**Background**
We sell pool equipment online to owners of above-ground pools. They want the floor cleaned without brushing and have only the filter pump to drive a cleaner. We need an automatic suction pool cleaner that works on the end of an ordinary pool hose. Most returns in this trade come from transit breakage, jams and cleaners that lie on their side.

**Goals**
- Roam the floor of a pool up to 2 m deep on a pump giving 6 m³/h and at most 0.3 bar of suction. The pump's flow must never be cut off.
- Take in grit and leaf pieces up to 8 mm without jamming.
- Sink unaided, land upright and let the owner trim its attitude.
- Survive a 30 N knock from steps or ladders, and being hauled out by the hose at 100 N.
- Let the owner assemble it by hand, and clear or renew its working parts with one screwdriver at most.

**Constraints**
- Volume: 40,000 a year.
- Factory cost: 15 euros at most without the hose sections, for a shelf price near 90 euros.
- Dry mass: 2 kg at most, with the first 0.3 m of hose.
- Carton: 850 × 500 × 250 mm inside. Hose sections travel in their own box.
- Hose: standard 914 mm sections, nine in a run, with 38 mm male cuffs that enter 22 mm. The hose is 46 mm over its corrugations and 49 mm over the cuff.
- Environment: chlorinated water and full sun. It must not mark a vinyl liner.
- Maker: a plastics firm with moulding, extrusion, thermoforming, blow moulding, welding and assembly, a small metal shop, and regular suppliers of castings, pressings, rubber, springs, fasteners and hose.

# The design

**What the water can do**

At 6 m³/h and 0.3 bar the pump offers 0.00167 m³/s × 30,000 Pa = 50 W. Power is plentiful; dirt and cost are the difficulty. The structural cases are 30 N on whatever meets a ladder, 100 N along the hose, and a surge that I take as 1 bar.

**1. Step along by stopping water**

A turbine with gears and wheels could use the 50 W, but it puts shafts, bearings and teeth in dirty water and costs many pieces. I let one rocking flapper stop a moving column instead.

With a single passage, each closure would cut the pump's flow and stop the whole hose: 1,000 × 0.00167 × 8.2 m = 13.7 N s. With two tubes, one is always open, and only the water in the other stops.

Each tube is 434 mm long, so a closure gives 1,000 × 0.00167 × 0.434 = 0.72 N s. The tubes lean at 42°, which turns 0.54 N s of that forward. At 60° it would be only 0.36 N s.

The tubes are 33 mm outside and 29 mm in bore, which gives 2.5 m/s. One bar puts 0.1 × 33 / (2 × 2) = 0.8 MPa in the wall. They are extruded ASA, sawn to length: a plain tube needs no long moulding core, which serves the cost aim.

**2. A valve without a pin**

The flapper is a 26° wedge, 76 mm long, of hard TPU. Its round apex lies in a notch between two seats, 25° to each side of the tubes' line, so it swings 24° and the seats are its stops. A shut port opens about 1,050 mm² onto the seat, centred about 45 mm from the apex. At 0.2 bar that is 21 N and about 0.95 N m holding it shut.

A plate keeps the flapper in its notch. Two rails on the plate follow the flapper's curved end at 0.7 mm. The plate's inlet lies off the middle, so that the flow starts the wedge rocking.

A chamber closed at the front would trap a moulding core drawn along the tubes. The front wall is therefore moulded with the foot's flange and cemented on. Both are ASA, which stands the sun and takes solvent cement.

**3. Holding the floor, letting dirt in**

A soft disc 400 mm across, 3 mm thick, seals the cleaner to the floor. It is TPU at 80 Shore A, which is kind to a liner. Eight fans of pleats and eight scoops admit water. Short scoops at the rim would fall to under 3 mm at their inner ends, and a hard 8 mm piece would have to lift the disc. Each scoop therefore runs from the rim inward until it lies between two of the 24 ribs underneath. It stands 8.5 mm above the disc with a 2.2 mm roof, which leaves 8.5 - 2.2 + 3 = 9.3 mm over the disc's underside. The ribs keep 9 mm open when suction draws the disc down; at 4.5 mm they would be 3.5 mm too low for such a piece.

The foot pad, also TPU, has eight channels 9 mm high and 16 mm wide at the narrow outer end. They widen inward, so what gets in gets through. Water passes them at about 1.4 m/s.

The disc's 6 mm hub turns in a 6.6 mm groove between flange and pad. A wall can roll it round, and no bearing is needed.

**4. Upright in water**

Two stainless bars of 50 × 15 × 10 mm, 60 g each, lie low in the foot. High above, a dive float displaces about 150 cm³ and lifts with about 1.1 N after its own weight. It swings 90° on a 6 mm pin: with the float level, the lift gives some 60 N mm, against about 1 N mm of pin friction.

Floats fixed to the body would be cheaper but leave no trim. A second float therefore slides on an upper strap, and three ballasted balls on a lower one. A 25 g steel ring in a clip-on cover offsets the hose's own lift.

The float shells are ASA, 2.5 mm thick, and welded ultrasonically. The straps are TPU, moulded in the curves in which they hang.

**5. Fending off, yet fitting the carton**

A hoop 310 mm across, on three arms, fends steps and ladders off the tubes. Fixed to the tube it would stand higher than the 250 mm carton, so it snaps onto a cemented collar. The disc, seen across the tubes, would span 400 × sin 42° = 268 mm, so it also travels off the cleaner.

The hoop is PP because its latches must spring. The collar is ASA because it is cemented to an ASA tube. The top arm carries the dive float and has two ribs; the others have one. A 30 N knock at the float's seam, 62 mm from the pin, puts about 270 N on a stop that bears some 7 mm from the pin.

**6. A hose that cannot twist the cleaner**

The hose connector turns on a 34 mm journal in a sleeve 32 mm long. Suction pulls it down with π × 17² × 0.03 = 27 N. It bears on a PTFE ring near the bore only, so friction is 27 × 0.08 × 18.5 = 40 N mm. No piece is acetal, which chlorine attacks. The running gap is the only seal; it leaks a little, under water.

**How each piece is made**

- Moulded ASA: valve body, base, plate, collar, manifold, swivel housing, retainer, float pin, and float and ball shells. The valve body and manifold part into side halves, with cores from their ends.
- Moulded PP: hoop, hose connector and hose weight shells. The two weight shells are alike, so they share a tool.
- Moulded TPU: disc, foot pad, flapper and straps.
- Extruded and sawn: drive tubes.
- Sawn stainless 316: foot weights from bar, ballast rings from tube.
- Turned: the PTFE ring.
- Bought: hose and one 3.5 × 13 mm stainless screw.

At 40,000 a year the moulds should pay, which the costing has yet to show. Plain sawn metal keeps the ballast cheap. There are no cables; the hose is the only supply.

**Order of assembly and service**

1. Heat-stake the weights into the base and cement the valve body on.
2. Insert the flapper, slide in the plate and drive its screw. Push on the foot pad.
3. Cement in the tubes, then the collar and the manifold.
4. Assemble the swivel and twist it 46° onto the manifold until it clicks.
5. Weld the floats, balls and hose weight. Pin the dive float to the hoop. Thread the sliding float and the balls on their straps.
6. The owner stretches the disc over the pad, snaps on the hoop, clicks in the straps and pushes in the hose.

To reach the flapper, peel off the pad and undo one screw. The swivel untwists by hand.

**Check against the brief**

- **Roaming at 6 m³/h and 0.3 bar:** to be tested, including that the flapper starts every time. One tube always stays open.
- **2 m depth:** to be tested, by a leak test of each float's seams. In the dive float's wall 0.2 bar puts only about 0.2 MPa.
- **8 mm dirt:** to be tested, with hard 8 mm grit and with leaf pieces. By size a hard piece gets through: the scoops clear about 9 mm from the rim to the ribs, the ribs keep 9 mm open, the foot passes 9 mm and from its mouth on the way is about 18 mm wide. Scoops this long let water in freely, so the disc's hold on the floor is to be tested too.
- **Landing upright:** to be tested. Weight in water is only about 100 g by estimate, enough to sink but a small margin that trim must protect. If it still tips, the foot's steel bars must be heavier.
- **Trim:** met, by the sliding float, balls and hose weight. The float has about 180 mm of travel, the balls their whole strap, and the weight clicks from corrugation to corrugation.
- **30 N knock:** to be tested. I estimate 18 MPa in the hoop and up to 23 MPa in its top arm; PP yields at about 30 MPa. The stress at the root of the float's stop, under its 270 N, is still to be worked out.
- **100 N haul:** to be tested. The swivel is positively held, but the hose cuff holds only by 0.4 mm of squeeze and the bite of two shallow rings. LDPE creeps, so the lasting grip must be calculated first; if it is below 100 N, the socket needs deeper rings or a clip.
- **Hand assembly and one screwdriver:** there is only one screw; the hand forces at the disc, latches and barbs are to be tested.
- **Mass:** met by estimate, 1.66 kg of the 2 kg allowed, with the first 0.3 m of hose.
- **Carton:** met on size. The rigid core is about 730 × 132 mm, and beside the hoop it takes 442 mm of width, within 850 × 500 mm. The hoop with its float is the highest, at about 130 mm; with the 23 mm disc laid on top that makes some 155 of the 250 mm. Drops are to be tested.
- **Hose fit:** met, with a socket 22 mm deep for the 38 mm cuff. The hose weight's 50 mm bore passes the cuff's 49 mm.
- **Sun, chlorine and liner:** stabilised plastics and soft floor contact; to be tested.
- **Cost:** not costed. One driven part, extruded tubes, shared shells and sawn ballast serve it, but the 15 euros stay open until pieces, moulds and assembly are priced, before release.

design.py (build123d, millimetres) builds the pieces and their assembly, and ends with product, the parts list, where each made piece names the folder of its shop programs. Its other words: bodies: what moves as one, the first standing still; joins: how the copies of a body hold; joints: a tree, each at 0 in the pose drawn; holds_by: the pair that keeps a setting, or hand, or load; flexible: thin and springy; stops: copies that meet at the end of a range; order: each copy with the way it comes from, and how far; show: about six seconds of the product at work; along: threaded on before the wire is fixed; in_place: wound, tied or threaded where it sits; yearly: how many are made in a year; spec: the ratings, loads, sizes and flows of such a product; turn: leaves its place by turning. Part 1 of 2:

FILE: design.py
"""Twin-tube suction pool cleaner. A water-driven flapper shuts the two drive tubes in turn, and each shock steps the cleaner along."""
import functools
import math

from build123d import *


# ---------------------------------------------------------------- layout
# A station is a distance up the line midway between the tubes; a rise is a distance above that line.
LEAN = 42
AXIS_Z = 38
DRAFT = 1
CORE_DRAFT = 0.6
SHUT_OFF = 4
WALL = 3
PLAY = 0.3
SLIP = 0.15
CEMENT = 0.05
LEAD_IN = 0.6

# drive tubes and their sockets
TUBE_D, TUBE_WALL, TUBE_RISE = 33, 2, 24
SOCKET_R, SOCKET_DEPTH = 19.5, 22
BODY_TOP, MANIFOLD_AT = 133, 523
TUBE_AT = BODY_TOP - SOCKET_DEPTH
TUBE_LENGTH = MANIFOLD_AT + SOCKET_DEPTH - TUBE_AT

# disc
DISC_R, DISC_RIM_R, DISC_SHEET = 200, 197, 3
DISC_HUB_R, DISC_HUB_Z, DISC_HUB_TOP = 66, 16, 22
FANS, PLEATS, PLEAT_STEP, DISC_TURN = 8, 9, 2.9, 16
PLEAT_TOP, PLEAT_KNEE, PLEAT_KNEE_TOP, PLEAT_NOSE_R = 11.5, 134, 16.6, 30
PLEAT_CREST, PLEAT_FLANK, PLEAT_WALL = 2.05, 14, 1.5
SCOOP_AT, SCOOP_HALF, SCOOP_HIGH, SCOOP_WALL = 108, 12, 8.5, 2.2
PIP_RADII, PIP_ANGLE, PIP_D, PIP_HIGH, PIP_HOLE = (132, 149, 167), 7.4, 6, 1.4, 2
RUNNERS, RUNNER_FROM, RUNNER_TO, RUNNER_HIGH, RUNNER_THICK = 24, 72, 130, 9, 2.8  # the ribs under the disc

# foot
FLANGE_R, FLANGE_Z, FLANGE_TOP = 66, 22.4, 26.4
SKIRT_R, SKIRT_BEAD, SKIRT_BEAD_TOP = 58, 0.8, 13.8
PAD_R, PAD_MOUTH_R, PAD_TOP, PAD_RIM_TOP, PAD_SOLE, PAD_LIP = 63, 29, 11.4, 15.8, 4.5, 2.4
LANDS, LAND_HIGH, CHANNEL_WIDE, PAD_BARB_ANGLE = 8, 9, 16, 20
SCREW_D, SCREW_LENGTH, SCREW_HEAD_D, SCREW_HEAD_HIGH = 3.5, 13, 6.6, 2.9
PILOT_D, CLEAR_D, BOSS_D = 2.8, 3.9, 8
FOOT_WEIGHT_LONG, FOOT_WEIGHT_WIDE, FOOT_WEIGHT_HIGH, FOOT_WEIGHT_Y, FOOT_WEIGHT_Z = 50, 15, 10, 40, 13.4
STAKE_Y, STAKE_WIDE, STAKE_THICK, STAKE_HEAD, STAKE_LAP = 38.5, 7, 2.4, 1.6, 2

# valve
APEX, SEAT_ANGLE, NOTCH_R = 90, 25, 2.55
CORE_SLOPE, CHAMBER_HALF, CHAMBER_FRONT, FRONT_BOW, LEDGE = 63, 25.5, 63, 3.5, 1.5
ROOF_WALL, SIDE_WALL = 3.5, 4.1
PORT_AT, PORT_RISE, PORT_R = 24, 21.8, 11.3
FLAPPER_LENGTH, FLAPPER_ANGLE, FLAPPER_NOSE, FLAPPER_HALF = 76, 13, 2.5, 24.55
FLAPPER_SWING = 2 * (SEAT_ANGLE - FLAPPER_ANGLE)
FLAPPER_PLAY, RAIL_HIGH, RAIL_THICK, RAIL_ANGLES = 0.7, 1.5, 3.2, (25, -23)
PLATE_AT = APEX - FLAPPER_LENGTH - FLAPPER_PLAY - RAIL_HIGH
PLATE_RIB, SHELF_AT, SHELF_HALF, SHELF_DEEP = 5, PLATE_AT - WALL - SLIP, 12, 2.3
INLET_RISE, INLET_LONG, INLET_WIDE = -3, 36, 43  # as seen from below
TAB_Z, TAB_THICK, TAB_HALF, TAB_END, PLATE_SCREW_X = 17.5, 2.8, 8, 52.5, 48.5
# The body's front wall is moulded with its flange and cemented on, so that the chamber's core draws along the tubes
SHIELD_AT, ROOF_LAP, TONGUE_LONG, TONGUE_THICK, TONGUE_TAPER = 57.5, 3, 2.4, 1.5, 15
OPENING_BACK, BEAD_BACK, BEAD_HALF = 39.2, 44.3, 34

# the body's two swept fins: side line (x, z), then outline (x, y)
FINS = [([(-54, 40), (15, 49), (60, 65)], [(-49, 0), (-45, 24), (-30, 47), (12, 49), (54, 28)]),
        ([(-44, 53), (15, 63.5), (70, 92)], [(-38, 0), (-35, 22), (-22, 42), (18, 44), (66, 27)])]
FIN_ROOT = 4
GUSSET = [(-37, 24, 52), (-21, 55.5, 40)]  # x, z and half width, at the foot and at the top
SIDE_RIBS = [(33, 42, 60), (40, 46, 65)]  # z, from x, to x
SHOULDER_R = 4
SPINE, SPINE_THICK = [(27, 38), (106, 43.6)], 2.4  # station and rise of the rib along the upper leg
SOCKET_RIB_RISE, SOCKET_RIB_HALF = -15, 22

# straps and their anchors
STRAP_WIDE, STRAP_THICK, STRAP_RISE = 13, 4, 46.5
BARB, STRAP_TAIL, EYE_WIDE, EYE_FROM, EYE_TO = 1.7, 10, 5.6, 3.2, 24  # from the strap's tip
PINCH = 0.25  # by which a float's or ball's mouth squeezes each edge of its strap
SLEEVE_WALL, RIB_R, RIB_RISE, RIB_THICK, RIB_PITCH = 2.4, 18, 38, 3.6, 8
CATCH_WINDOW = 4.6
BODY_ANCHOR, HEEL_ANCHOR, MANIFOLD_ANCHOR = (107, BODY_TOP), (53, 75), (MANIFOLD_AT, 546)
BODY_RIBS_AT, HEEL_RIBS_AT, MANIFOLD_RIBS_AT = 108.5, 55, 528.5
HEEL_RISE = -50
STRAP_FLOAT_AT, STRAP_FLOAT_RISE, STRAP_FLOAT_TRAVEL = 362, 75.5, 59.2
FLOAT_STRAP_BENDS = [(148, STRAP_RISE, 50), (204, STRAP_FLOAT_RISE, 120), (415, STRAP_FLOAT_RISE, 60), (505, STRAP_RISE, 100)]  # station, rise, radius
WEIGHT_STRAP_BENDS = [(84, HEEL_RISE, 22), (225, -151, 380), (458, -207, 120), (487, -STRAP_RISE, 40)]
STRAP_FLOAT_LINE = [(21.5, 0), (18.3, 19), (12, 34), (8, 41)]  # radius, distance from the seam
BALL_D, BALL_WALL, BALL_ANGLES = 29, 2.5, (-95, -60, -25)
BALLAST_D, BALLAST_WALL, BALLAST_LONG = 22, 1, 9.5
SHELL_WALL, LIP_HIGH, LIP_PLAY = 2.5, 2.4, 0.1
RIDGE = 0.4  # the ridge that melts in ultrasonic welding; shells are drawn standing on it, and their seams close by as much

# hoop; its own zero is the top of its hub, on the upper tube's axis
HUB_AT, HUB_DEEP, HUB_FLAT_R, HOOP_R, HOOP_DISH = 163, 18, 40, 150, 10
RIM_R, RIM_Z, RIM_WIDE, RIM_THICK, RIM_LEAN = 151.5, 10.8, 12.5, 4.6, 60
TOP_ARM_EDGE = [(151, 8), (100, 10.5), (66, 14.5), (46, 21), (26, 35), (0, 48), (-20, 68), (-43, 98), (-69, 134)]
SIDE_ARM_EDGE = [(-81.5, 127), (-62, 87), (-49, 50), (-42, 27), (-36.6, 17)]
WINDOW_HALF, WINDOW_END, WINDOW_CORNER, HUB_CORNER = 8.5, 37, 6, 13
JAW_HALF, JAW_DEEP, JAW_FRONT, JAW_END = 19.65, 26, 20, 38
COLLAR_R, EAR_HALF, EAR_REACH, EAR_THICK = 19.3, 8, 23, 2.6
POCKET_LONG, POCKET_WALL, REST_LONG = 7, 3.4, 11
LATCH_AT, LATCH_TOP, LATCH_BOTTOM, LATCH_NOSE, HOOP_BARB = 54, 3, 12, 5, 1.1
LATCH_HOOK = 15  # degrees; a pull draws the latches in
ARM_THICK, ARM_RIB_THICK, ARM_RIB_ROOT, ARM_RIB_TIP = 4, 2.8, 14.5, 4.5
TOP_RIB_PITCH, TOP_RIB_ROOT, TOP_RIB_TIP = 6, 13, 6.5  # the top arm, which carries the dive float, has two ribs

# dive float; its own zero is its pin
PIN_AT, PIN_RISE, PIN_D, PIN_HEAD_D, PIN_HEAD = 184, 162, 6, 8.5, 1.6
PIN_SEAT, PIN_TIP_D, PIN_FLATS, PIN_SLIT, PIN_BARB, PIN_NOSE = 2, 4.5, 3, 2, 0.55, 2.6
LUG_R, LUG_THICK, LUG_BOSS, LUG_BOSS_D, TANG_R, TANG_THICK = 9.5, 4.2, 4, 7.6, 6.5, 9
LUG_GAP = TANG_THICK + 2 * PLAY
LUG_SPAN = LUG_GAP + 2 * LUG_THICK
TANG_EYE_R = PIN_D / 2 + 0.12
FLOAT_SWING, STOP_REACH, STOP_THICK, STOP_LAND = 90, 12, 4, 1.5
FLOAT_R, FLOAT_SEAM, FLOAT_CAP = 27, 62, 48
FLOAT_BASE_LINE = [(FLOAT_R, FLOAT_SEAM), (24.3, 41), (16, 21), (9.5, 11.5)]

# manifold and swivel
NECK_AT, NECK_R, NECK_RING_R = 592, 25, 28
LEG_RISE, LEG_R = 11, 10.5
# station, rise and radius of the two lobes, half depth between them
MANIFOLD_ROWS = [(545, 24, 20, 14), (556, 21.6, 17.8, 15.8), (568, 17.7, 16.5, 18.3), (580, 11.5, 17.4, 21.3), (592, 3, 22, 23.3)]
THROAT_ROWS = [(547.5, 7.5, 10, 11.3), (556, 6.5, 12.3, 13.4), (568, 5, 14.7, 15.6), (580, 2.5, 17.3, 17.8), (592, 1, 18.9, 19.1)]
HOUSING_AT, HOUSING_TOP, HOUSING_R, HOUSING_LIP = 604, 636, 26, 3
SPIGOT_R, SPIGOT_BORE_R, SPIGOT_TOP = 23.3, 20.1, HOUSING_TOP - HOUSING_LIP
BAYONET_R, BAYONET_AT, BAYONET_HIGH, BAYONET_DETENT = 22, 626, 3, 0.3
BAYONET_FROM, BAYONET_WIDE, BAYONET_TURN = 43, 38, 46  # degrees
JOURNAL_R, JOURNAL_BORE_R, JOURNAL_PLAY, JOURNAL_FLOAT, JOURNAL_NOSE = 17, 14.2, 0.2, 0.4, 3.6
RETAINER_R, RETAINER_THICK, RETAINER_GROOVE, RETAINER_GAP = 19.6, 3, 0.9, 6
RING_R, RING_BORE_R, RING_THICK, THRUST_R, THRUST_RELIEF = 26, JOURNAL_R + PLAY, 2, 19.6, 0.3
CONNECTOR_AT = HOUSING_TOP + RING_THICK
CONNECTOR_TOP, CONNECTOR_R, CONNECTOR_RIB_R, CONNECTOR_RIBS, CONNECTOR_PITCH = 663, 20.9, 22.6, 3, 6.4
CUFF_D, CUFF_DEEP, CUFF_TAPER, CUFF_RING, CUFF_RINGS_AT = 38, 22, 0.3, 0.2, (6, 14)  # mates with the male cuff of a 38 mm (1.5 in) pool hose

# hose and hose weight
HOSE_R, HOSE_ROOT_R, HOSE_WALL, HOSE_PITCH = 23, 20.8, 1.1, 5.8
CUFF_R, CUFF_LONG, CUFF_WALL, CUFF_PRESS = 24.5, 27, 1.5, 0.2
HOSE_BENDS = [(716, 0, 230), (818, -20, 170)]
HOSE_END = (917, -116)
WEIGHT_FROM_END, WEIGHT_R, WEIGHT_LONG = 5, 30.5, 42  # its place, which the owner sets, is counted in corrugations from the drawn end
WEIGHT_BORE_R = CUFF_R + 0.5
WEIGHT_CORE_D, WEIGHT_CORE_WALL, WEIGHT_CORE_LONG = 56, 1, 18
FINGERS, FINGER_WIDE, FINGER_THICK, FINGER_R = 4, 11, 1.4, 22
FINGER_LEAD_IN, FINGER_TIP = 1.1, 0.5  # the tip clears the ballast while the finger rides over the cuff


# ---------------------------------------------------------------- frames and helpers
def tan(degrees):
    return math.tan(math.radians(degrees))


def polar(radius, degrees):
    return radius * math.cos(math.radians(degrees)), radius * math.sin(math.radians(degrees))


def sloping(degrees):
    """The direction that climbs toward +x at that angle."""
    return Vector(polar(1, degrees)[0], 0, polar(1, degrees)[1])


ALONG, ABOVE, CORE_DRAW = sloping(LEAN), sloping(LEAN + 90), -sloping(CORE_SLOPE)
TUBES = Plane((0, 0, AXIS_Z), x_dir=ABOVE, z_dir=ALONG)  # x is the rise, z the station
SIDE = Plane(TUBES.origin, x_dir=ALONG, z_dir=(0, -1, 0))  # x is the station, y the rise
ON_FLOOR = (Align.CENTER, Align.CENTER, Align.MIN)


def spot(station, rise=0):
    return TUBES.origin + ALONG * station + ABOVE * rise


def place(station, rise=0):
    return TUBES.location * Pos(rise, 0, station)


VALVE = Plane(spot(APEX), x_dir=-ALONG, z_dir=(0, 1, 0))
CORE = Plane(spot(APEX), x_dir=sloping(CORE_SLOPE + 90), z_dir=CORE_DRAW)
HEEL = Plane(spot(0, HEEL_RISE + STRAP_RISE), x_dir=ABOVE, z_dir=ALONG)


def outline(points, plane=Plane.XZ):
    with BuildSketch(plane) as sketch:
        with BuildLine():
            Polyline(points, close=True)
        make_face()
    return sketch.sketch


def disk(plane, x, radius):
    with BuildSketch(plane) as sketch:
        with Locations((x, 0)):
            Circle(radius)
    return sketch.sketch


def oblong(plane, x0, x1, half):
    return outline([(x0, -half), (x1, -half), (x1, half), (x0, half)], plane)


def lozenge(plane, x, half, root, draft=DRAFT):
    """A rib's section, thickest at the mould's parting y = 0."""
    tip = root / 2 - half * tan(draft)
    return outline([(x - root / 2, 0), (x - tip, -half), (x + tip, -half), (x + root / 2, 0), (x + tip, half), (x - tip, half)], plane)


def vee(plane, nose, half_angle, length, x=0):
    """A wedge with a round nose at x, opening toward +x."""
    (x0, y0), (dx, dy) = polar(nose, 90 + half_angle), polar(length, half_angle)
    with BuildSketch(plane) as sketch:
        with BuildLine():
            Polyline((x + x0, y0), (x + x0 + dx, y0 + dy), (x + x0 + dx, -y0 - dy), (x + x0, -y0))
            ThreePointArc((x + x0, -y0), (x - nose, 0), (x + x0, y0))
        make_face()
    return sketch.sketch


def tapered_block(frame, x0, x1, half, z0, z1, draft=DRAFT):
    """A block on a frame, of its stated size at z0 and smaller by the draft at z1."""
    less = abs(z1 - z0) * tan(draft)
    with BuildPart() as block:
        loft([oblong(frame.offset(z0), x0, x1, half), oblong(frame.offset(z1), x0 + less, x1 - less, half - less)], ruled=True)
    return block.part


def turned(points):
    """The solid of a (radius, z) outline about the z axis."""
    with BuildPart() as solid:
        revolve(outline(points), Axis.Z)
    return solid.part


def sector(points, start, angle):
    """A part of such a solid, between two bearings."""
    with BuildPart() as solid:
        revolve(outline(points, Plane.XZ.rotated((0, 0, start))), Axis.Z, angle)
    return solid.part


def bent_line(start, bends, end, plane):
    """Straights joined by arcs: each bend is a corner and its radius."""
    with BuildLine(plane) as line:
        FilletPolyline(start, *[bend[:2] for bend in bends], end, radius=[bend[2] for bend in bends])
    return line.wire()


# ---------------------------------------------------------------- sockets and strap anchors, shared by body and manifold
def socket_bore(way):
    """A cement socket with its floor at z = 0 and its mouth toward way, run on past the mouth."""
    floor = TUBE_D / 2 + CEMENT
    mouth = floor + SOCKET_DEPTH * tan(0.5)
    return turned([(r, way * z) for r, z in [(0, 0), (floor, 0), (mouth, SOCKET_DEPTH - LEAD_IN), (mouth + 2 * LEAD_IN, SOCKET_DEPTH + LEAD_IN),
                                             (0, SOCKET_DEPTH + LEAD_IN)]])


def anchor_rib():
    """One of the round ribs that carry a strap's sleeve."""
    edge = RIB_THICK / 2 - 0.6
    with BuildPart() as rib:
        with BuildSketch(Plane.XZ):
            with BuildLine():
                Polyline((RIB_R - 0.5, edge), (0, RIB_THICK / 2 + 0.4), (0, -RIB_THICK / 2 - 0.4), (RIB_R - 0.5, -edge))
                ThreePointArc((RIB_R - 0.5, -edge), (RIB_R, 0), (RIB_R - 0.5, edge))
            make_face()
        revolve(axis=Axis.Z)
    return rib.part


def catch_at(ribs_at, way):
    """The station at which a strap's barbs catch, behind the middle rib of an anchor that it enters that way."""
    return ribs_at + RIB_PITCH + way * (RIB_PITCH - CATCH_WINDOW) / 2


def anchor_sleeve(frame, side, start, end, root, ribs_at, way):
    """The sleeve round a strap's end, from its root on the piece to just over the strap, with a window for each barb."""
    top, catch = STRAP_RISE + STRAP_THICK / 2 + PLAY + SLEEVE_WALL, catch_at(ribs_at, way)
    with BuildPart() as sleeve:
        across = Plane(frame.origin, x_dir=frame.z_dir, z_dir=frame.y_dir)
        extrude(outline([(start, side * root), (end, side * root), (end, side * top), (start, side * top)], across),
                STRAP_WIDE / 2 + PLAY + SLEEVE_WALL, both=True, taper=DRAFT)
        with BuildSketch(across):
            with Locations((catch + way * CATCH_WINDOW / 2, side * STRAP_RISE)):
                Rectangle(CATCH_WINDOW, STRAP_THICK)
        extrude(amount=STRAP_WIDE, both=True, mode=Mode.SUBTRACT)
    return sleeve.part


def strap_slot(frame, side, mouth, far):
    """The slot for a strap, narrowest at its far end."""
    half, way = STRAP_THICK / 2 + 0.05, math.copysign(1, mouth - far)
    return tapered_block(frame, side * STRAP_RISE - half, side * STRAP_RISE + half, STRAP_WIDE / 2 + 0.1, far - way * 3, mouth + way * 4, -0.5)


# ---------------------------------------------------------------- valve body
def chamber_prism(front, side, corner):
    """The chamber as its core leaves it, grown at the front and the sides."""
    sections = []
    for depth in (-20, 170):
        half, nose = CHAMBER_HALF + side + depth * tan(CORE_DRAFT), CHAMBER_FRONT + front + depth * tan(DRAFT)
        with BuildSketch(CORE.offset(depth)) as section:
            with BuildLine():
                Polyline((nose - FRONT_BOW, half), (-40, half), (-40, -half), (nose - FRONT_BOW, -half))
                ThreePointArc((nose - FRONT_BOW, -half), (nose, 0), (nose - FRONT_BOW, half))
            make_face()
            fillet(section.vertices().sort_by(Axis.X)[-2:], corner)
        sections.append(section.sketch)
    with BuildPart() as prism:
        loft(sections, ruled=True)
    return prism.part


@functools.cache
def chamber():
    """The room of the flapper between the two seats, and the wider mouth in which the plate slides up to its ledges. It is open to the front."""
    with BuildPart() as mouth:
        add(chamber_prism(40, LEDGE, 1))
        split(bisect_by=TUBES.offset(PLATE_AT), keep=Keep.BOTTOM)
    with BuildPart() as room:
        add(chamber_prism(39, 0, 1))
        split(bisect_by=TUBES.offset(PLATE_AT), keep=Keep.TOP)
        add(mouth.part)
        extrude(vee(VALVE, NOTCH_R, SEAT_ANGLE, 220), 40, both=True, mode=Mode.INTERSECT)
    return room.part


def body_leg(side, grow_top, grow_port):
    """The cone from a tube's socket down to its seat, or the passage in it."""
    with BuildPart() as leg:
        loft([disk(TUBES.offset(TUBE_AT + 1), side * TUBE_RISE, TUBE_D / 2 - TUBE_WALL + grow_top),
              disk(TUBES.offset(PORT_AT - 2 * grow_port), side * PORT_RISE, PORT_R + grow_port)], ruled=True)
    return leg.part


@functools.cache
def body_bores():
    """All that is open toward the tubes: sockets, passages and the float strap's slot."""
    with BuildPart() as bores:
        for side in (1, -1):
            add(place(TUBE_AT, side * TUBE_RISE) * socket_bore(1))
            add(body_leg(side, 0, 0))
        add(tapered_block(TUBES, -62, 62, 26, BODY_TOP, BODY_TOP + 10, 0))
        add(strap_slot(TUBES, 1, BODY_ANCHOR[1], BODY_ANCHOR[0]))
    return bores.part


def heel_slot():
    return strap_slot(HEEL, -1, HEEL_ANCHOR[1], HEEL_ANCHOR[0])


def fin(side_line, edge):
    with BuildSketch(Plane.XZ) as section:
        with BuildLine():
            under = [(x, z - FIN_ROOT) for x, z in side_line]
            ThreePointArc(*side_line)
            ThreePointArc(*under)
            Line(side_line[0], under[0])
            Line(side_line[-1], under[-1])
        make_face()
    with BuildPart() as blade:
        extrude(section.sketch, 55, both=True, taper=0.8)
        with BuildSketch():
            with BuildLine():
                left = [(x, -y) for x, y in edge]
                ThreePointArc(left[1], edge[0], edge[1])
                for points in (edge, left):
                    Line(points[1], points[2])
                    ThreePointArc(*points[2:])
                Line(edge[-1], left[-1])
            make_face()
        extrude(amount=120, mode=Mode.INTERSECT)
    return blade.part


@functools.cache
def housing():
    """The wedge-shaped housing with its two swept fins, solid."""
    with BuildPart() as shape:
        extrude(vee(VALVE, NOTCH_R + ROOF_WALL, SEAT_ANGLE, 150), 40, both=True, taper=DRAFT)
        add(chamber_prism(WALL, SIDE_WALL, SHOULDER_R + 1), mode=Mode.INTERSECT)
        split(bisect_by=Plane.XY.offset(TAB_Z - 1), keep=Keep.TOP)
        roof = [face for face in shape.faces() if face.normal_at().dot(sloping(LEAN - SEAT_ANGLE + 90)) > 0.99]
        fillet([edge for face in roof for edge in face.edges() if abs(edge.center().Y) > 1 and edge.center().X < spot(APEX).X - 20], SHOULDER_R)
        for side_line, edge in FINS:
            add(fin(side_line, edge))
    return shape.part


def ahead_of_seam(gap=0.0):
    """All that lies in front of the cemented seam between the body and its front wall. At the roof the body laps over the wall."""
    def ahead_of(back):
        return outline([(back, 0), (back + 150 * tan(0.7), -150), (300, -150), (300, 150), (back + 150 * tan(0.7), 150)], CORE)

    with BuildPart() as ahead:
        extrude(ahead_of(SHIELD_AT - gap), 300, both=True)
        extrude(vee(VALVE, NOTCH_R + ROOF_WALL / 2 + gap, SEAT_ANGLE, 260), 70, both=True, taper=DRAFT, mode=Mode.INTERSECT)
        extrude(ahead_of(SHIELD_AT + ROOF_LAP - gap), 300, both=True)
    return ahead.part


def seam_tongues(gap=0.0):
    """The inner half of each side wall runs on into the front wall"""
    sections = []
    for depth in (-20, 170):
        half = CHAMBER_HALF + LEDGE + TONGUE_THICK + depth * tan(CORE_DRAFT) + gap
        side = [(SHIELD_AT + run, half - run * tan(TONGUE_TAPER)) for run in (-0.5, TONGUE_LONG + gap)]
        sections.append(outline(side + [(x, -y) for x, y in side[::-1]], CORE.offset(depth)))
    with BuildPart() as tongues:
        loft(sections, ruled=True)
        extrude(vee(VALVE, NOTCH_R + ROOF_WALL / 2 + 0.1, SEAT_ANGLE, 220), 40, both=True, mode=Mode.INTERSECT)
        add(chamber_prism(40, PLAY - gap, 1), mode=Mode.SUBTRACT)
    return tongues.part


def under_flange_top(gap=0.0):
    """All under the flange's upper face, which is crowned for draft."""
    crown, edge = FLANGE_TOP + gap, FLANGE_TOP + gap - 70 * tan(0.8)
    with BuildPart() as under:
        extrude(outline([(-70, 0), (70, 0), (70, edge), (0, crown), (-70, edge)], Plane.YZ), 70, both=True)
    return under.part


@functools.cache
def body_skin():
    """The valve body's outside, solid."""
    with BuildPart() as skin:
        add(housing())
        for side in (1, -1):
            add(body_leg(side, 3.4, WALL))
            add(place(TUBE_AT, side * TUBE_RISE) * turned([(0, -5), (TUBE_D / 2, -5), (SOCKET_R, -1), (SOCKET_R, SOCKET_DEPTH + 1),
                                                           (0, SOCKET_DEPTH + 1)]))
        # web and cross ribs between the sockets
        extrude(outline([(APEX - 5, -9), (BODY_TOP + 1, -9), (BODY_TOP + 1, 9), (APEX - 5, 9)], SIDE), WALL / 2, both=True)
        for k in (1, 2):
            extrude(lozenge(Plane(spot(0), x_dir=ALONG, z_dir=ABOVE), BODY_RIBS_AT + k * RIB_PITCH, 14, WALL), 13, both=True)
        # the spine along the upper leg, and the ribs along the lower socket
        extrude(outline([*SPINE, *[(station, rise - 4) for station, rise in SPINE[::-1]]], SIDE), SPINE_THICK / 2, both=True, taper=5)
        extrude(lozenge(TUBES.offset(APEX - 20), SOCKET_RIB_RISE, SOCKET_RIB_HALF, WALL + 0.4), BODY_TOP - APEX + 21)
        # anchor of the float strap
        add(anchor_sleeve(TUBES, 1, BODY_ANCHOR[0], BODY_ANCHOR[1] + 1, 38, BODY_RIBS_AT, -1))
        with Locations([place(BODY_RIBS_AT + k * RIB_PITCH, RIB_RISE) for k in range(3)]):
            add(anchor_rib())
        # anchor of the weight strap, and the web that hangs it from the lower leg
        add(anchor_sleeve(HEEL, -1, *HEEL_ANCHOR, STRAP_RISE - 4.6, HEEL_RIBS_AT, -1))
        with Locations([HEEL.location * Pos(-RIB_RISE, 0, HEEL_RIBS_AT + k * RIB_PITCH) for k in range(3)]):
            add(anchor_rib())
        extrude(outline([(HEEL_ANCHOR[0] + 2, -34), (HEEL_ANCHOR[0] + 2, HEEL_RISE + 4), (TUBE_AT - 14, HEEL_RISE + 4), (TUBE_AT - 3, -40),
                         (TUBE_AT - 3, -34)], SIDE), WALL / 2, both=True)
        for z, x0, x1 in SIDE_RIBS:
            with BuildPart(mode=Mode.PRIVATE) as rib:
                extrude(lozenge(Plane((x0 - 5, 0, z), x_dir=(0, 0, -1), z_dir=(1, 0, 0)), 0, 36, WALL + 0.4), x1 - x0 + 6)
                extrude(outline([(x0 - 4, -34), (x1 - 4, -29), (x1, -14), (x1 + 0.4, 0), (x1, 14), (x1 - 4, 29), (x0 - 4, 34), (x0 - 4.8, 0)],
                                Plane.XY), 60, mode=Mode.INTERSECT)
            add(rib.part)
        # the bead on which the body stands on its base, along both sides and round the back
        foot = FLANGE_TOP - 0.4
        with BuildPart(mode=Mode.PRIVATE) as bead:
            side = [(BEAD_HALF, foot), (BEAD_HALF, foot + 1.2), (BEAD_HALF - 5, foot + 3)]
            extrude(outline(side + [(-y, z) for y, z in side[::-1]], Plane.YZ.offset(-40)), 100)
            corner = BEAD_BACK - 40 * tan(DRAFT)
            extrude(outline([(-41, -40), (corner, -40), (BEAD_BACK, 0), (corner, 40), (-41, 40)], Plane.XY), 40, mode=Mode.INTERSECT)
        add(bead.part)
    return skin.part


@functools.cache
def body_mouth():
    """All that is open toward the foot. The side walls reach down through the base; the back wall stands on it."""
    step = OPENING_BACK - 2
    with BuildPart() as heel:
        extrude(outline([(step + 2, FLANGE_TOP + 2 * tan(LEAN - 2)), (69, FLANGE_TOP + 2), (69, TAB_Z - 1),
                         (step - (FLANGE_TOP - TAB_Z + 1) / tan(LEAN - 2), TAB_Z - 1)]), 69, both=True)
        add(under_flange_top(CEMENT), mode=Mode.INTERSECT)
    with BuildPart() as mouth:
        add(ahead_of_seam(CEMENT))
        add(seam_tongues(), mode=Mode.SUBTRACT)
        with Locations((0, 0, TAB_Z)):
            Box(400, 280, 200, align=(Align.CENTER, Align.CENTER, Align.MAX))
        add(heel.part)
        add(chamber())
    return mouth.part


def make_valve_body():
    with BuildPart() as body:
        add(body_skin())
        add(body_mouth(), mode=Mode.SUBTRACT)
        add(body_bores(), mode=Mode.SUBTRACT)
        add(heel_slot(), mode=Mode.SUBTRACT)
    return body.part


@functools.cache
def base_skin():
    """The round flange with the disc's journal and the foot pad's bead, and the body's front wall with its gussets, solid."""
    with BuildPart() as shield:
        add(housing())
        loft([lozenge(Plane.XY.offset(z), x, half, FIN_ROOT + 0.6) for x, z, half in GUSSET], ruled=True)
        add(ahead_of_seam(), mode=Mode.INTERSECT)
        split(bisect_by=Plane.XY.offset(FLANGE_Z + 1), keep=Keep.TOP)
    bead = [(SKIRT_R - 0.2, PAD_TOP), (SKIRT_R + SKIRT_BEAD, SKIRT_BEAD_TOP - 0.7), (SKIRT_R + SKIRT_BEAD, SKIRT_BEAD_TOP - 0.15), (SKIRT_R, SKIRT_BEAD_TOP)]
    with BuildPart() as skin:
        revolve(outline([(0, PAD_TOP), *bead, (SKIRT_R, FLANGE_Z), (FLANGE_R, FLANGE_Z + 0.45), (FLANGE_R, FLANGE_TOP - 2), (FLANGE_R - 3, FLANGE_TOP + 1),
                         (0, FLANGE_TOP + 1)]), Axis.Z)
        add(under_flange_top(), mode=Mode.INTERSECT)
        add(shield.part)
        with Locations((PLATE_SCREW_X, 0, FLANGE_TOP - 1)):
            Cone(BOSS_D / 2, 2.1, 4.4, align=ON_FLOOR)
    return skin.part


FOOT_WEIGHT_PLACES = [Pos(0, side * FOOT_WEIGHT_Y, FOOT_WEIGHT_Z) for side in (1, -1)]
STAKE_PLACES = [Pos(way * (FOOT_WEIGHT_LONG / 2 + SLIP), side * STAKE_Y, FOOT_WEIGHT_Z) * Rot(0, 0, turn)
                for side in (1, -1) for way, turn in ((1, 0), (-1, 180))]
STAKE_PROUD = STAKE_HEAD * (STAKE_THICK + STAKE_LAP) / STAKE_THICK


def stake():
    """One of the tabs at the ends of a foot weight, as moulded."""
    return tapered_block(Plane.XY, -0.1, STAKE_THICK + 0.1, STAKE_WIDE / 2 + 0.1, FOOT_WEIGHT_HIGH + 0.5, -STAKE_PROUD, 0.5)


@functools.cache
def base_underside():
    """All that is open toward the floor: the room inside the journal, the opening for the body and the inside of the front wall"""
    high, half = FLANGE_Z + 0.5, CHAMBER_HALF + SIDE_WALL + 1.2
    with BuildPart() as shelf:  # carries the far end of the flapper plate
        add(tapered_block(TUBES, 20, 50, SHELF_HALF, SHELF_AT, SHELF_AT - 2.6))
        add(chamber_prism(-SHELF_DEEP, LEDGE, 1), mode=Mode.SUBTRACT)
    with BuildPart() as opening:
        add(chamber_prism(0.2, LEDGE, 1))
        extrude(vee(VALVE, NOTCH_R, SEAT_ANGLE, 220), 40, both=True, mode=Mode.INTERSECT)
        add(seam_tongues(CEMENT))
        add(tapered_block(Plane.XY, -60, 0, 40, FLANGE_Z - 1, 90), mode=Mode.INTERSECT)
        add(shelf.part, mode=Mode.SUBTRACT)
        with BuildPart(mode=Mode.PRIVATE) as seat:
            add(tapered_block(Plane.XY, -60, OPENING_BACK, half + 0.1, FLANGE_Z - 1, FLANGE_TOP + 2, 0.5))
            add(ahead_of_seam(), mode=Mode.SUBTRACT)
        add(seat.part)
    with BuildPart() as under:
        revolve(outline([(0, -40), (SKIRT_R - WALL + 1, -40), (SKIRT_R - WALL + 1, PAD_TOP), (SKIRT_R - WALL + 0.2, PAD_TOP), (SKIRT_R - WALL, FLANGE_Z),
                         (0, FLANGE_Z)]), Axis.Z)
        with Locations((0, 0, PAD_TOP)):
            Box(300, 300, 100, align=(Align.CENTER, Align.CENTER, Align.MAX))
        # the rib and the boss on which the plate's tab lies
        add(tapered_block(Plane.XY, OPENING_BACK + 0.1, OPENING_BACK + 2.7, half, high, TAB_Z), mode=Mode.SUBTRACT)
        with Locations((PLATE_SCREW_X, 0, TAB_Z)):
            Cone(BOSS_D / 2 - 0.1, BOSS_D / 2, high - TAB_Z, align=ON_FLOOR, mode=Mode.SUBTRACT)
        with Locations((PLATE_SCREW_X, 0, TAB_Z - 1)):
            Cone(PILOT_D / 2 + 0.12, PILOT_D / 2 - 0.1, SCREW_LENGTH - TAB_THICK + 1.6, align=ON_FLOOR)
        # the seats of the foot weights
        with Locations(FOOT_WEIGHT_PLACES):
            add(tapered_block(Plane.XY, -FOOT_WEIGHT_LONG / 2 - PLAY, FOOT_WEIGHT_LONG / 2 + PLAY, FOOT_WEIGHT_WIDE / 2 + SLIP, FOOT_WEIGHT_HIGH - 2,
                              FOOT_WEIGHT_HIGH))
        with Locations(STAKE_PLACES):
            add(stake(), mode=Mode.SUBTRACT)
        add(opening.part)
    return under.part


@functools.cache
def base_as_moulded():
    with BuildPart() as base:
        add(base_skin())
        with Locations(STAKE_PLACES):
            add(stake())
        add(base_underside(), mode=Mode.SUBTRACT)
    return base.part


def make_body_base():
    """Its four tabs are melted over the ends of the foot weights"""
    with BuildPart() as base:
        add(base_as_moulded())
        with Locations(STAKE_PLACES):
            add(tapered_block(Plane.XY, -1, STAKE_THICK + 0.5, STAKE_WIDE / 2 + 0.3, -STAKE_HEAD, -STAKE_PROUD - 1, 0), mode=Mode.SUBTRACT)
            add(tapered_block(Plane.XY, -STAKE_LAP, STAKE_THICK / 2, STAKE_WIDE / 2 - 0.1, 0, -STAKE_HEAD, 0))
    return base.part


def make_foot_weight():
    """Two of them sink the foot, so that the cleaner lands flat on its disc"""
    with BuildPart() as weight:
        Box(FOOT_WEIGHT_LONG, FOOT_WEIGHT_WIDE, FOOT_WEIGHT_HIGH, align=ON_FLOOR)
    return weight.part


FLAPPER_SIDE = Plane((0, 0, 0), x_dir=(0, 0, -1), z_dir=(0, 1, 0))


def flapper_window(run_on=6):
    with BuildPart() as window:
        sections = []
        for y in (-FLAPPER_HALF - run_on, FLAPPER_HALF + 3):
            wall = WALL + 0.3 + y * tan(CORE_DRAFT)
            nose = 1.5 - y * tan(CORE_DRAFT)
            x = (wall + nose - FLAPPER_NOSE) / polar(1, FLAPPER_ANGLE)[1]
            sections.append(vee(FLAPPER_SIDE.offset(y), nose, FLAPPER_ANGLE, FLAPPER_LENGTH - wall - x + 0.5, x))
        loft(sections, ruled=True)
    return window.part


def make_flapper():
    """The hammer, hanging from its apex along -z"""
    with BuildPart() as flapper:
        with BuildSketch(FLAPPER_SIDE):
            add(vee(Plane.XY, FLAPPER_NOSE, FLAPPER_ANGLE, FLAPPER_LENGTH + 5))
            Circle(FLAPPER_LENGTH, mode=Mode.INTERSECT)
        extrude(amount=FLAPPER_HALF + 2, both=True)
        foot = FLAPPER_HALF + 80 * tan(CORE_DRAFT)
        extrude(outline([(-FLAPPER_HALF + 0.05, 5), (FLAPPER_HALF - 0.05, 5), (foot, -80), (-foot, -80)], Plane.YZ),
                30, both=True, mode=Mode.INTERSECT)
        add(flapper_window(), mode=Mode.SUBTRACT)
    return flapper.part


def on_station(station, z):
    """x and z of the point of that height, on the plane square to the tubes at that station."""
    return spot(station).X - (z - spot(station).Z) * tan(LEAN), z


def between_plate_ribs():
    return tapered_block(Plane.XY, -FLANGE_R - 30, FLANGE_R + 30, INLET_WIDE / 2 + 3.4, 0, 130, 0.5)


def plate_rail(side):
    """Follows the flapper's curved end at an even gap, so that grit is pushed off it and finds no wedge."""
    radius, inner = FLAPPER_LENGTH + FLAPPER_PLAY, INLET_WIDE / 2 + 1.1
    top, middle, low = [spot(APEX - polar(radius, angle)[0], polar(radius, angle)[1]) for angle in (RAIL_ANGLES[0], 0, RAIL_ANGLES[1])]
    toe = spot(PLATE_AT - 1, polar(radius, RAIL_ANGLES[0])[1] + 1.5)
    with BuildPart() as rail:
        with BuildSketch(Plane.XZ):
            with BuildLine():
                ThreePointArc(*[(point.X, point.Z) for point in (top, middle, low)])
                Polyline((low.X, low.Z), (low.X + 0.3, TAB_Z - 1), on_station(PLATE_AT - 1, TAB_Z - 1), (toe.X, toe.Z), (top.X, top.Z))
            make_face()
        extrude(amount=30, both=True)
        lean = 70 * tan(0.5)
        edges = [(inner - lean / 2, 10), (inner + RAIL_THICK + lean / 2, 10), (inner + RAIL_THICK - lean / 2, 80), (inner + lean / 2, 80)]
        extrude(outline([(side * y, z) for y, z in edges], Plane.YZ), 60, both=True, mode=Mode.INTERSECT)
    return rail.part


def make_flapper_plate():
    """Keeps the flapper in its notch. Its far end slides in over a shelf in the front wall, and one screw holds its tab.
    The inlet lies off the middle so that the flapper starts"""
    low, knee = TAB_Z - TAB_THICK, on_station(PLATE_AT, TAB_Z + 2)
    with BuildPart() as ribs:
        extrude(outline([on_station(station, z) for station, z in ((PLATE_AT - 1, 90), (PLATE_AT - 1, low), (PLATE_AT - WALL - PLATE_RIB, low),
                                                                    (PLATE_AT - WALL - PLATE_RIB, 90))]), 30, both=True)
        add(between_plate_ribs(), mode=Mode.SUBTRACT)
    with BuildPart() as plate:
        extrude(outline([on_station(PLATE_AT, 90), knee, (knee[0] + 4, TAB_Z - CEMENT), (TAB_END - 0.05, TAB_Z - CEMENT), (TAB_END, low),
                         on_station(PLATE_AT - WALL, low), on_station(PLATE_AT - WALL, 90)]), 30, both=True)
        add([ribs.part, plate_rail(1), plate_rail(-1)])
        add(chamber_prism(-0.1, LEDGE - PLAY, 1.5), mode=Mode.INTERSECT)
        roof = sloping(LEAN - SEAT_ANGLE + 90)
        split(bisect_by=Plane(spot(APEX) + roof * (NOTCH_R - 0.15), z_dir=roof), keep=Keep.BOTTOM)
        for side in (1, -1):
            extrude(outline([(42, side * 32), (42, side * (TAB_HALF + 4)), (TAB_END + 1, side * (TAB_HALF - 4)), (TAB_END + 1, side * 32)], Plane.XY),
                    30, mode=Mode.SUBTRACT)
        with BuildSketch(Plane.XY.offset(TAB_Z)):
            with Locations((spot(PLATE_AT - WALL / 2, INLET_RISE).X, 0)):
                RectangleRounded(INLET_LONG, INLET_WIDE, 5)
        extrude(amount=60, taper=-CORE_DRAFT, mode=Mode.SUBTRACT)
        with Locations((PLATE_SCREW_X, 0, TAB_Z)):
            Hole(CLEAR_D / 2, WALL + 1)
    return plate.part


# ---------------------------------------------------------------- foot pad and disc
def land_pockets(grow=0):
    """The lands are cored from above."""
    sections = []
    for z, wall in ((PAD_SOLE - grow, WALL + 0.3 - grow), (PAD_TOP + 1, WALL - grow)):
        tip, half = (CHANNEL_WIDE / 2 + 0.5 + wall) / polar(1, 180 / LANDS)[1], 40 * tan(180 / LANDS)
        with BuildSketch(Plane.XY.offset(z)) as section:
            Polygon((tip, 0), (tip + 40, -half), (tip + 40, half), align=None)
            Circle(SKIRT_R - wall, mode=Mode.INTERSECT)
            fillet(section.vertices(), 1.5)
        sections.append(section.sketch)
    with BuildPart() as pocket:
        loft(sections, ruled=True)
    with BuildPart() as pockets:
        with PolarLocations(0, LANDS, 180 / LANDS):
            add(pocket.part)
    return pockets.part


def make_foot_pad():
    """A ring on eight lands, whose soft barbed lip is pushed over the base's bead and peeled off by hand.
    The channels between the lands widen inward, so that what gets in gets through"""
    bead = SKIRT_R + SKIRT_BEAD + 0.1
    barb = [(bead + 0.3, SKIRT_BEAD_TOP - 0.1), (SKIRT_R, SKIRT_BEAD_TOP + 0.05), (SKIRT_R, PAD_RIM_TOP - 1.4), (bead + 0.3, PAD_RIM_TOP - 0.05)]
    with BuildPart() as channel:
        loft([outline([(-half - 0.7, -1), (half + 0.7, -1), (half, LAND_HIGH), (-half, LAND_HIGH)], Plane.YZ.offset(x))
              for x, half in ((PAD_MOUTH_R - 4, CHANNEL_WIDE / 2 + 0.5), (PAD_R + 2, CHANNEL_WIDE / 2))], ruled=True)
    with BuildPart() as pad:
        with BuildSketch(Plane.XZ) as section:
            with BuildLine():
                Polyline((PAD_MOUTH_R + 1.5, 0), (SKIRT_R, 0), (bead + PAD_LIP - 0.1, PAD_TOP), (bead + PAD_LIP, SKIRT_BEAD_TOP - 0.4),
                         (PAD_R, PAD_RIM_TOP - 1.4), (PAD_R - 0.03, PAD_RIM_TOP), (bead + 0.05, PAD_RIM_TOP), (bead - 0.1, PAD_TOP),
                         (PAD_MOUTH_R + 0.2, PAD_TOP), (PAD_MOUTH_R, LAND_HIGH + 1), close=True)
            make_face()
            fillet(section.vertices().sort_by(Axis.Y)[:2], 2.5)
        revolve(axis=Axis.Z)
        with PolarLocations(0, LANDS):
            add(channel.part, mode=Mode.SUBTRACT)
            add(sector(barb, -PAD_BARB_ANGLE / 2, PAD_BARB_ANGLE))
        add(land_pockets(), mode=Mode.SUBTRACT)
    return pad.part


def sheet_top(radius):
    """Height of the disc's upper face."""
    return DISC_HUB_TOP - (DISC_HUB_TOP - DISC_SHEET) * (radius - DISC_HUB_R) / (DISC_RIM_R - DISC_HUB_R)


def pleat(hollow):
    """A pleat along +x with its nose curved down into the sheet, or the hollow under it."""
    crest, sunk = (PLEAT_CREST - PLEAT_WALL, DISC_SHEET + 0.4) if hollow else (PLEAT_CREST, 0.8)
    knee, tip = Vector(PLEAT_KNEE, 0, PLEAT_KNEE_TOP - PLEAT_CREST), Vector(DISC_R, 0, PLEAT_TOP - PLEAT_CREST)
    across = Plane(knee, x_dir=(0, 1, 0), z_dir=tip - knee)
    with BuildSketch(across) as section:
        with BuildLine():
            x, y = polar(crest, PLEAT_FLANK)
            Polyline((x, y), (x + 12 * tan(PLEAT_FLANK), y - 12), (-x - 12 * tan(PLEAT_FLANK), y - 12), (-x, y))
            ThreePointArc((-x, y), (0, crest), (x, y))
        make_face()
    with BuildPart() as ridge:
        extrude(section.sketch, DISC_R - PLEAT_KNEE + (5 if hollow else 4))
        if hollow:
            split(bisect_by=Plane(knee + across.y_dir * crest + across.z_dir * 5, z_dir=(-1, 0, 1)), keep=Keep.BOTTOM)
        else:
            revolve(section.sketch, Axis(knee - across.y_dir * PLEAT_NOSE_R, (0, -1, 0)), 45)
        split(bisect_by=Plane((DISC_R, 0, sheet_top(DISC_R) - sunk), z_dir=(sheet_top(0) - sheet_top(1), 0, 1)), keep=Keep.TOP)
    return ridge.part


def scoop(hollow):
    """The long blister between two fans, which lets water and dirt in from the rim to the ribs under the disc, or its hollow."""
    less, sunk = (SCOOP_WALL, DISC_SHEET + 0.6) if hollow else (0, 1)
    start, sections = SCOOP_AT + less, []
    for radius, share in ((start, 0.08), (start + 4, 0.5), (start + 12, 1), (DISC_R + 3 + less, 1)):
        foot, half = sheet_top(radius) - sunk, (SCOOP_HALF + 1 - less / 2) * share ** 0.5
        with BuildSketch(Plane.YZ.offset(radius)) as section:
            with BuildLine():
                ThreePointArc((-half, foot), (0, foot + (SCOOP_HIGH - less + sunk) * share), (half, foot))
                Line((half, foot), (-half, foot))
            make_face()
        sections.append(section.sketch)
    with BuildPart() as blister:
        loft(sections, ruled=True)
    return blister.part


def runner():
    """A rib under the disc's smooth band: where suction draws the disc down, the ribs keep a way open from the scoops and pleats to the foot."""
    root, edge = RUNNER_THICK / 2, RUNNER_THICK / 2 - 0.3
    rows = [(RUNNER_FROM, DISC_HUB_Z + 0.2), *[(radius, sheet_top(radius) - DISC_SHEET - high)
                                               for radius, high in ((RUNNER_TO - 30, RUNNER_HIGH), (RUNNER_TO - 5, RUNNER_HIGH), (RUNNER_TO, -0.2))]]
    with BuildPart() as rib:
        loft([outline([(-edge, z), (edge, z), (root, sheet_top(radius) - 1.5), (-root, sheet_top(radius) - 1.5)], Plane.YZ.offset(radius))
              for radius, z in rows], ruled=True)
    return rib.part

PLEAT_PLACES = [Rot(0, 0, (fan + 0.5) * 360 / FANS + (k - (PLEATS - 1) / 2) * PLEAT_STEP) for fan in range(FANS) for k in range(PLEATS)]
PIP_PLACES = [Pos(*polar(radius, fan * 360 / FANS + way * PIP_ANGLE), sheet_top(radius)) for fan in range(FANS) for way in (1, -1)
              for radius in PIP_RADII]


def disc_trim():
    """The disc's rim leans outward, so that the pleats' tips stand furthest out."""
    lean = (DISC_R - DISC_RIM_R) / PLEAT_TOP
    return turned([(0, -5), (DISC_RIM_R - 5 * lean, -5), (DISC_R + 2 * lean, PLEAT_TOP + 2), (DISC_R + 3, DISC_HUB_TOP + 20), (0, DISC_HUB_TOP + 20)])


@functools.cache
def disc_upper():
    """All under the disc's upper face."""
    edge = DISC_R + 1
    with BuildPart() as upper:
        revolve(outline([(0, -8), (edge, -8), (edge, sheet_top(edge)), (DISC_HUB_R, DISC_HUB_TOP), (0, DISC_HUB_TOP)]), Axis.Z)
        with Locations(PLEAT_PLACES):
            add(pleat(False))
        with PolarLocations(0, FANS):
            add(scoop(False))
        with Locations(PIP_PLACES):
            Cone(PIP_D / 2 + 0.8, PIP_D / 2 - 1, 2 * PIP_HIGH)
    return upper.part


@functools.cache
def disc_lower():
    """All under the disc's lower face, with its bore and the vents through the pips."""
    bore, edge = SKIRT_R + 0.5, DISC_R + 2
    knee = DISC_HUB_R + (DISC_HUB_TOP - DISC_HUB_Z - DISC_SHEET) / (sheet_top(0) - sheet_top(1))
    with BuildPart() as lower:
        revolve(outline([(0, -9), (edge, -9), (edge, sheet_top(edge) - DISC_SHEET), (knee, DISC_HUB_Z), (bore + 0.2, DISC_HUB_Z),
                         (bore, DISC_HUB_TOP + 2), (0, DISC_HUB_TOP + 2)]), Axis.Z)
        with PolarLocations(0, RUNNERS, 180 / RUNNERS):
            add(runner(), mode=Mode.SUBTRACT)
        with Locations(PLEAT_PLACES):
            add(pleat(True))
        with PolarLocations(0, FANS):
            add(scoop(True))
        with Locations(PIP_PLACES):
            Cone(PIP_HOLE / 2 + 0.3, PIP_HOLE / 2 - 0.2, 8)
    return lower.part


def make_disc():
    with BuildPart() as disc:
        add(disc_upper())
        add(disc_lower(), mode=Mode.SUBTRACT)
        add(disc_trim(), mode=Mode.INTERSECT)
    return disc.part


def make_drive_tube():
    with BuildPart() as tube:
        with BuildSketch():
            Circle(TUBE_D / 2)
            Circle(TUBE_D / 2 - TUBE_WALL, mode=Mode.SUBTRACT)
        extrude(amount=TUBE_LENGTH)
    return tube.part


# ---------------------------------------------------------------- hoop and dive float
HUB_HIGH = HUB_AT - BODY_TOP  # of the hub's upper face, over the collar's foot
COLLAR_FLOOR, COLLAR_HIGH = HUB_HIGH - JAW_DEEP - SLIP, HUB_HIGH + SLIP + EAR_THICK


def jaw_face(depth):
    """Half the width inside the hub's jaws, that far under its upper face; the collar's walls lean with them."""
    return JAW_HALF + depth * tan(0.5)


def jaw_back(depth):
    return JAW_HALF + WALL - depth * tan(0.5)


def collar_bore():
    low, high = TUBE_D / 2 + CEMENT, TUBE_D / 2 + CEMENT + COLLAR_HIGH * tan(0.5)
    return turned([(0, -1), (high + LEAD_IN + 1, -1), (high, LEAD_IN), (low, COLLAR_HIGH + 1), (0, COLLAR_HIGH + 1)])


def collar_side(side):
    """A wall that keys on the lower tube, the pocket that keeps a jaw from spreading, two rests under the jaw and an ear over it."""
    def plan(points, z):
        return outline([(x, side * y) for x, y in points], Plane.XY.offset(z))

    def wall(z):
        inner, outer, less = TUBE_D / 2 + 0.2 + z * tan(0.5), jaw_face(HUB_HIGH - z) - SLIP, z * tan(CORE_DRAFT)
        return plan([(less - LATCH_AT + (outer - inner) * tan(LATCH_HOOK), inner), (JAW_FRONT - less, inner), (JAW_FRONT - less, outer - 1.4),
                     (JAW_FRONT - less - 4, outer), (less - LATCH_AT, outer)], z)

    def pocket(z):
        less, lip, mouth = z * tan(0.5), jaw_back(HUB_HIGH - z) + SLIP, POCKET_LONG - JAW_END - z * tan(0.5)
        end, back, outer = -JAW_END - PLAY - less, less - JAW_END - PLAY - POCKET_WALL, JAW_HALF + WALL + POCKET_WALL - less
        return plan([(back, JAW_HALF - 1), (end, JAW_HALF - 1), (end, lip - 0.6), (end + 0.6, lip), (mouth - 1.6, lip), (mouth, lip + 1), (mouth, outer),
                     (back + 1.5, outer), (back, outer - 1.5)], z)

    def rest(x0, x1, z):
        less = z * tan(DRAFT)
        return plan([(x0 + less, 0), (x1 - less, 0), (x1 - less, JAW_HALF + WALL + 0.6 - less), (x0 + less, JAW_HALF + WALL + 0.6 - less)], z)

    with BuildPart() as features:
        loft([wall(0), wall(HUB_HIGH - ARM_THICK - PLAY)], ruled=True)
        loft([pocket(0), pocket(HUB_HIGH - LATCH_BOTTOM - 0.5)], ruled=True)
        for x0, x1 in ((-JAW_END - 1, POCKET_LONG - JAW_END + 2), (JAW_FRONT - REST_LONG, JAW_FRONT + 0.3)):
            loft([rest(x0, x1, 0), rest(x0, x1, COLLAR_FLOOR)], ruled=True)
        ear = [(TUBE_D / 2, HUB_HIGH + 0.05), (EAR_REACH, HUB_HIGH + 2 * SLIP), (EAR_REACH - 0.6, COLLAR_HIGH), (TUBE_D / 2, COLLAR_HIGH)]
        extrude(outline([(side * y, z) for y, z in ear], Plane.YZ), EAR_HALF, both=True)
    return features.part


def make_hoop_collar():
    """Cemented on the upper tube. The hoop slides onto it from above, one way round only, and its two latches hook behind the walls"""
    with BuildPart() as collar:
        Cone(COLLAR_R + COLLAR_HIGH * tan(CORE_DRAFT), COLLAR_R, COLLAR_HIGH, align=ON_FLOOR)
        add([collar_side(1), collar_side(-1)])
        add(collar_bore(), mode=Mode.SUBTRACT)
        with Locations((-2 * TUBE_RISE, 0, -1)):
            Cone(TUBE_D / 2 + 0.1, TUBE_D / 2 + 0.16, COLLAR_FLOOR + 2, align=ON_FLOOR, mode=Mode.SUBTRACT)
    return collar.part


def dish(top, bottom):
    """A layer of the hoop's dished web, between two depths under its upper face."""
    line = [(0, 0), (HUB_FLAT_R, 0), (HOOP_R + 1.5, HOOP_DISH)]
    return [(r, z - top) for r, z in line] + [(r, z - bottom) for r, z in line[::-1]]


PIN_X, PIN_Z = PIN_RISE - TUBE_RISE, PIN_AT - HUB_AT
PIN_FRAME = Plane((PIN_X, LUG_SPAN / 2, PIN_Z), z_dir=(0, -1, 0))  # z runs along the pin from under its head
PIN_STEP, PIN_GRIP = LUG_THICK + LUG_GAP + PIN_SEAT, LUG_SPAN + LUG_BOSS
STOP_POCKET_AT = PIN_X + STOP_REACH - STOP_THICK


def pin_hole():
    """Stepped: the pin's solid shank lies in both lugs, its split tip in a boss on the far one."""
    near, far = PIN_D / 2 + 0.08, PIN_TIP_D / 2 + 0.08
    return PIN_FRAME.location * turned([(0, -2), (near + 0.6, -2), (near + 0.6, -0.1), (near + 0.06, 0.5), (near - 0.02, PIN_STEP + 0.2),
                                        (far + 0.03, PIN_STEP + 1.4), (far - 0.02, PIN_GRIP + 1), (0, PIN_GRIP + 1)])


def float_bracket():
    """Two lugs for the float's pin, joined at their shoulders by two ribs whose sloping tops stop the float."""
    foot, half = HOOP_DISH - WALL - 0.2, LUG_SPAN / 2
    with BuildPart() as bracket:
        with BuildSketch(Plane.XZ):
            with BuildLine():
                x, y = polar(LUG_R, 90 - FLOAT_SWING / 2)
                shoulder = PIN_Z + y - (STOP_REACH - x) * tan(FLOAT_SWING / 2)
                root = STOP_REACH + (shoulder - foot) * tan(CORE_DRAFT)
                Polyline((PIN_X - x, PIN_Z + y), (PIN_X - STOP_REACH, shoulder), (PIN_X - root, foot - 2), (PIN_X + root, foot),
                         (PIN_X + STOP_REACH, shoulder), (PIN_X + x, PIN_Z + y))
                ThreePointArc((PIN_X + x, PIN_Z + y), (PIN_X, PIN_Z + LUG_R), (PIN_X - x, PIN_Z + y))
            make_face()
        extrude(amount=half + 1, both=True)
        add(tapered_block(Plane.XY, PIN_X - 20, PIN_X + 20, half + 0.1, foot - 3, PIN_Z + LUG_R + 1, 0.5), mode=Mode.INTERSECT)
        reach = (TANG_R + LUG_R * tan(CORE_DRAFT)) / polar(1, FLOAT_SWING / 2)[1]
        slope = [(x, PIN_Z - reach + x / tan(FLOAT_SWING / 2)) for x in (STOP_REACH - STOP_THICK, STOP_REACH - STOP_LAND)]
        side = [(slope[0][0] - 0.3, foot + 0.5), *slope, (20, slope[1][1]), (20, PIN_Z + 20)]
        with BuildPart(mode=Mode.PRIVATE) as gap:
            extrude(outline([(PIN_X + x, z) for x, z in side] + [(PIN_X - x, z) for x, z in side[::-1]]), half, both=True)
            add(tapered_block(Plane.XY, PIN_X - 30, PIN_X + 30, LUG_GAP / 2 - 0.1, foot, PIN_Z + 20, -0.5), mode=Mode.INTERSECT)
        add(gap.part, mode=Mode.SUBTRACT)
        with BuildPart(mode=Mode.PRIVATE) as boss:
            extrude(vee(Plane((PIN_X, 1 - half, PIN_Z), x_dir=(0, 0, -1), z_dir=(0, -1, 0)), LUG_BOSS_D / 2, DRAFT, PIN_Z - foot), LUG_BOSS + 2)
            add(tapered_block(Plane.XY, PIN_X - 20, PIN_X + 20, half + LUG_BOSS + 0.15, foot - 1, PIN_Z + LUG_R, CORE_DRAFT), mode=Mode.INTERSECT)
        add(boss.part)
    return bracket.part


def boss_pocket():
    """Cores the boss's foot out from below"""
    return tapered_block(Plane.XY.shift_origin((PIN_X, -LUG_SPAN / 2 - 0.3, 0)), -2.2, 2.2, 2.2, 0, PIN_Z - LUG_BOSS_D / 2 - 1)


def stop_pocket():
    """Cores the outer stop's foot out from below, where it meets the rim"""
    return tapered_block(Plane.XY, STOP_POCKET_AT, STOP_POCKET_AT + 2.4, LUG_GAP / 2 + 1.5, 0, HOOP_DISH - 1)


def arch(z, x0, x1, half, corner):
    """An oblong at a height, with round corners at its upper end."""
    with BuildSketch(Plane.XY.offset(z)) as section:
        Polygon((x0, -half), (x1, -half), (x1, half), (x0, half), align=None)
        fillet(section.vertices().sort_by(Axis.X)[-2:], corner)
    return section.sketch


def hoop_jaw(side):
    """One side of the hub's skirt, and the latch that springs from its end. Spreading both latches by hand lets the hoop go"""
    def plan(points, depth):
        return outline([(x, side * y) for x, y in points], Plane.XY.offset(-depth))

    def jaw(depth):
        face, back, less = jaw_face(depth), jaw_back(depth), depth * tan(0.5)
        return plan([(less - JAW_END, face), (JAW_FRONT - less, face), (JAW_FRONT - less, back), (less - JAW_END + 1.6, back),
                     (less - JAW_END, back - 0.8)], depth)

    def latch(depth):
        face, back, catch = jaw_face(depth), jaw_back(depth) - 0.1, -LATCH_AT + (HUB_HIGH - LATCH_BOTTOM - depth) * tan(0.5)
        crest, tip = face - SLIP - HOOP_BARB, -LATCH_AT - LATCH_NOSE + depth * tan(0.5)
        return plan([(3 - JAW_END, face), (catch - (face - crest) * tan(LATCH_HOOK), face), (catch, crest), (catch - 0.8, crest), (tip, face),
                     (tip, back - 1), (tip + 3, back - 0.5), (3 - JAW_END, back)], depth)

    with BuildPart() as wall:
        loft([jaw(1), jaw(JAW_DEEP)], ruled=True)
        loft([latch(LATCH_TOP), latch(LATCH_BOTTOM)], ruled=True)
    return wall.part


def arm_rib(far, at_hub, at_tip):
    """A rib under an arm along +x, out to that radius, with its heights at both ends."""
    root, edge = ARM_RIB_THICK / 2, ARM_RIB_THICK / 2 - 0.25
    rows = ((JAW_HALF + 1, -2, JAW_DEEP - 3), (HUB_FLAT_R + 1, -2, at_hub), (far, HOOP_DISH - 2.5, at_tip))
    with BuildPart() as rib:
        loft([outline([(-root, top), (root, top), (edge, top - high), (-edge, top - high)], Plane.YZ.offset(x)) for x, top, high in rows], ruled=True)
    return rib.part
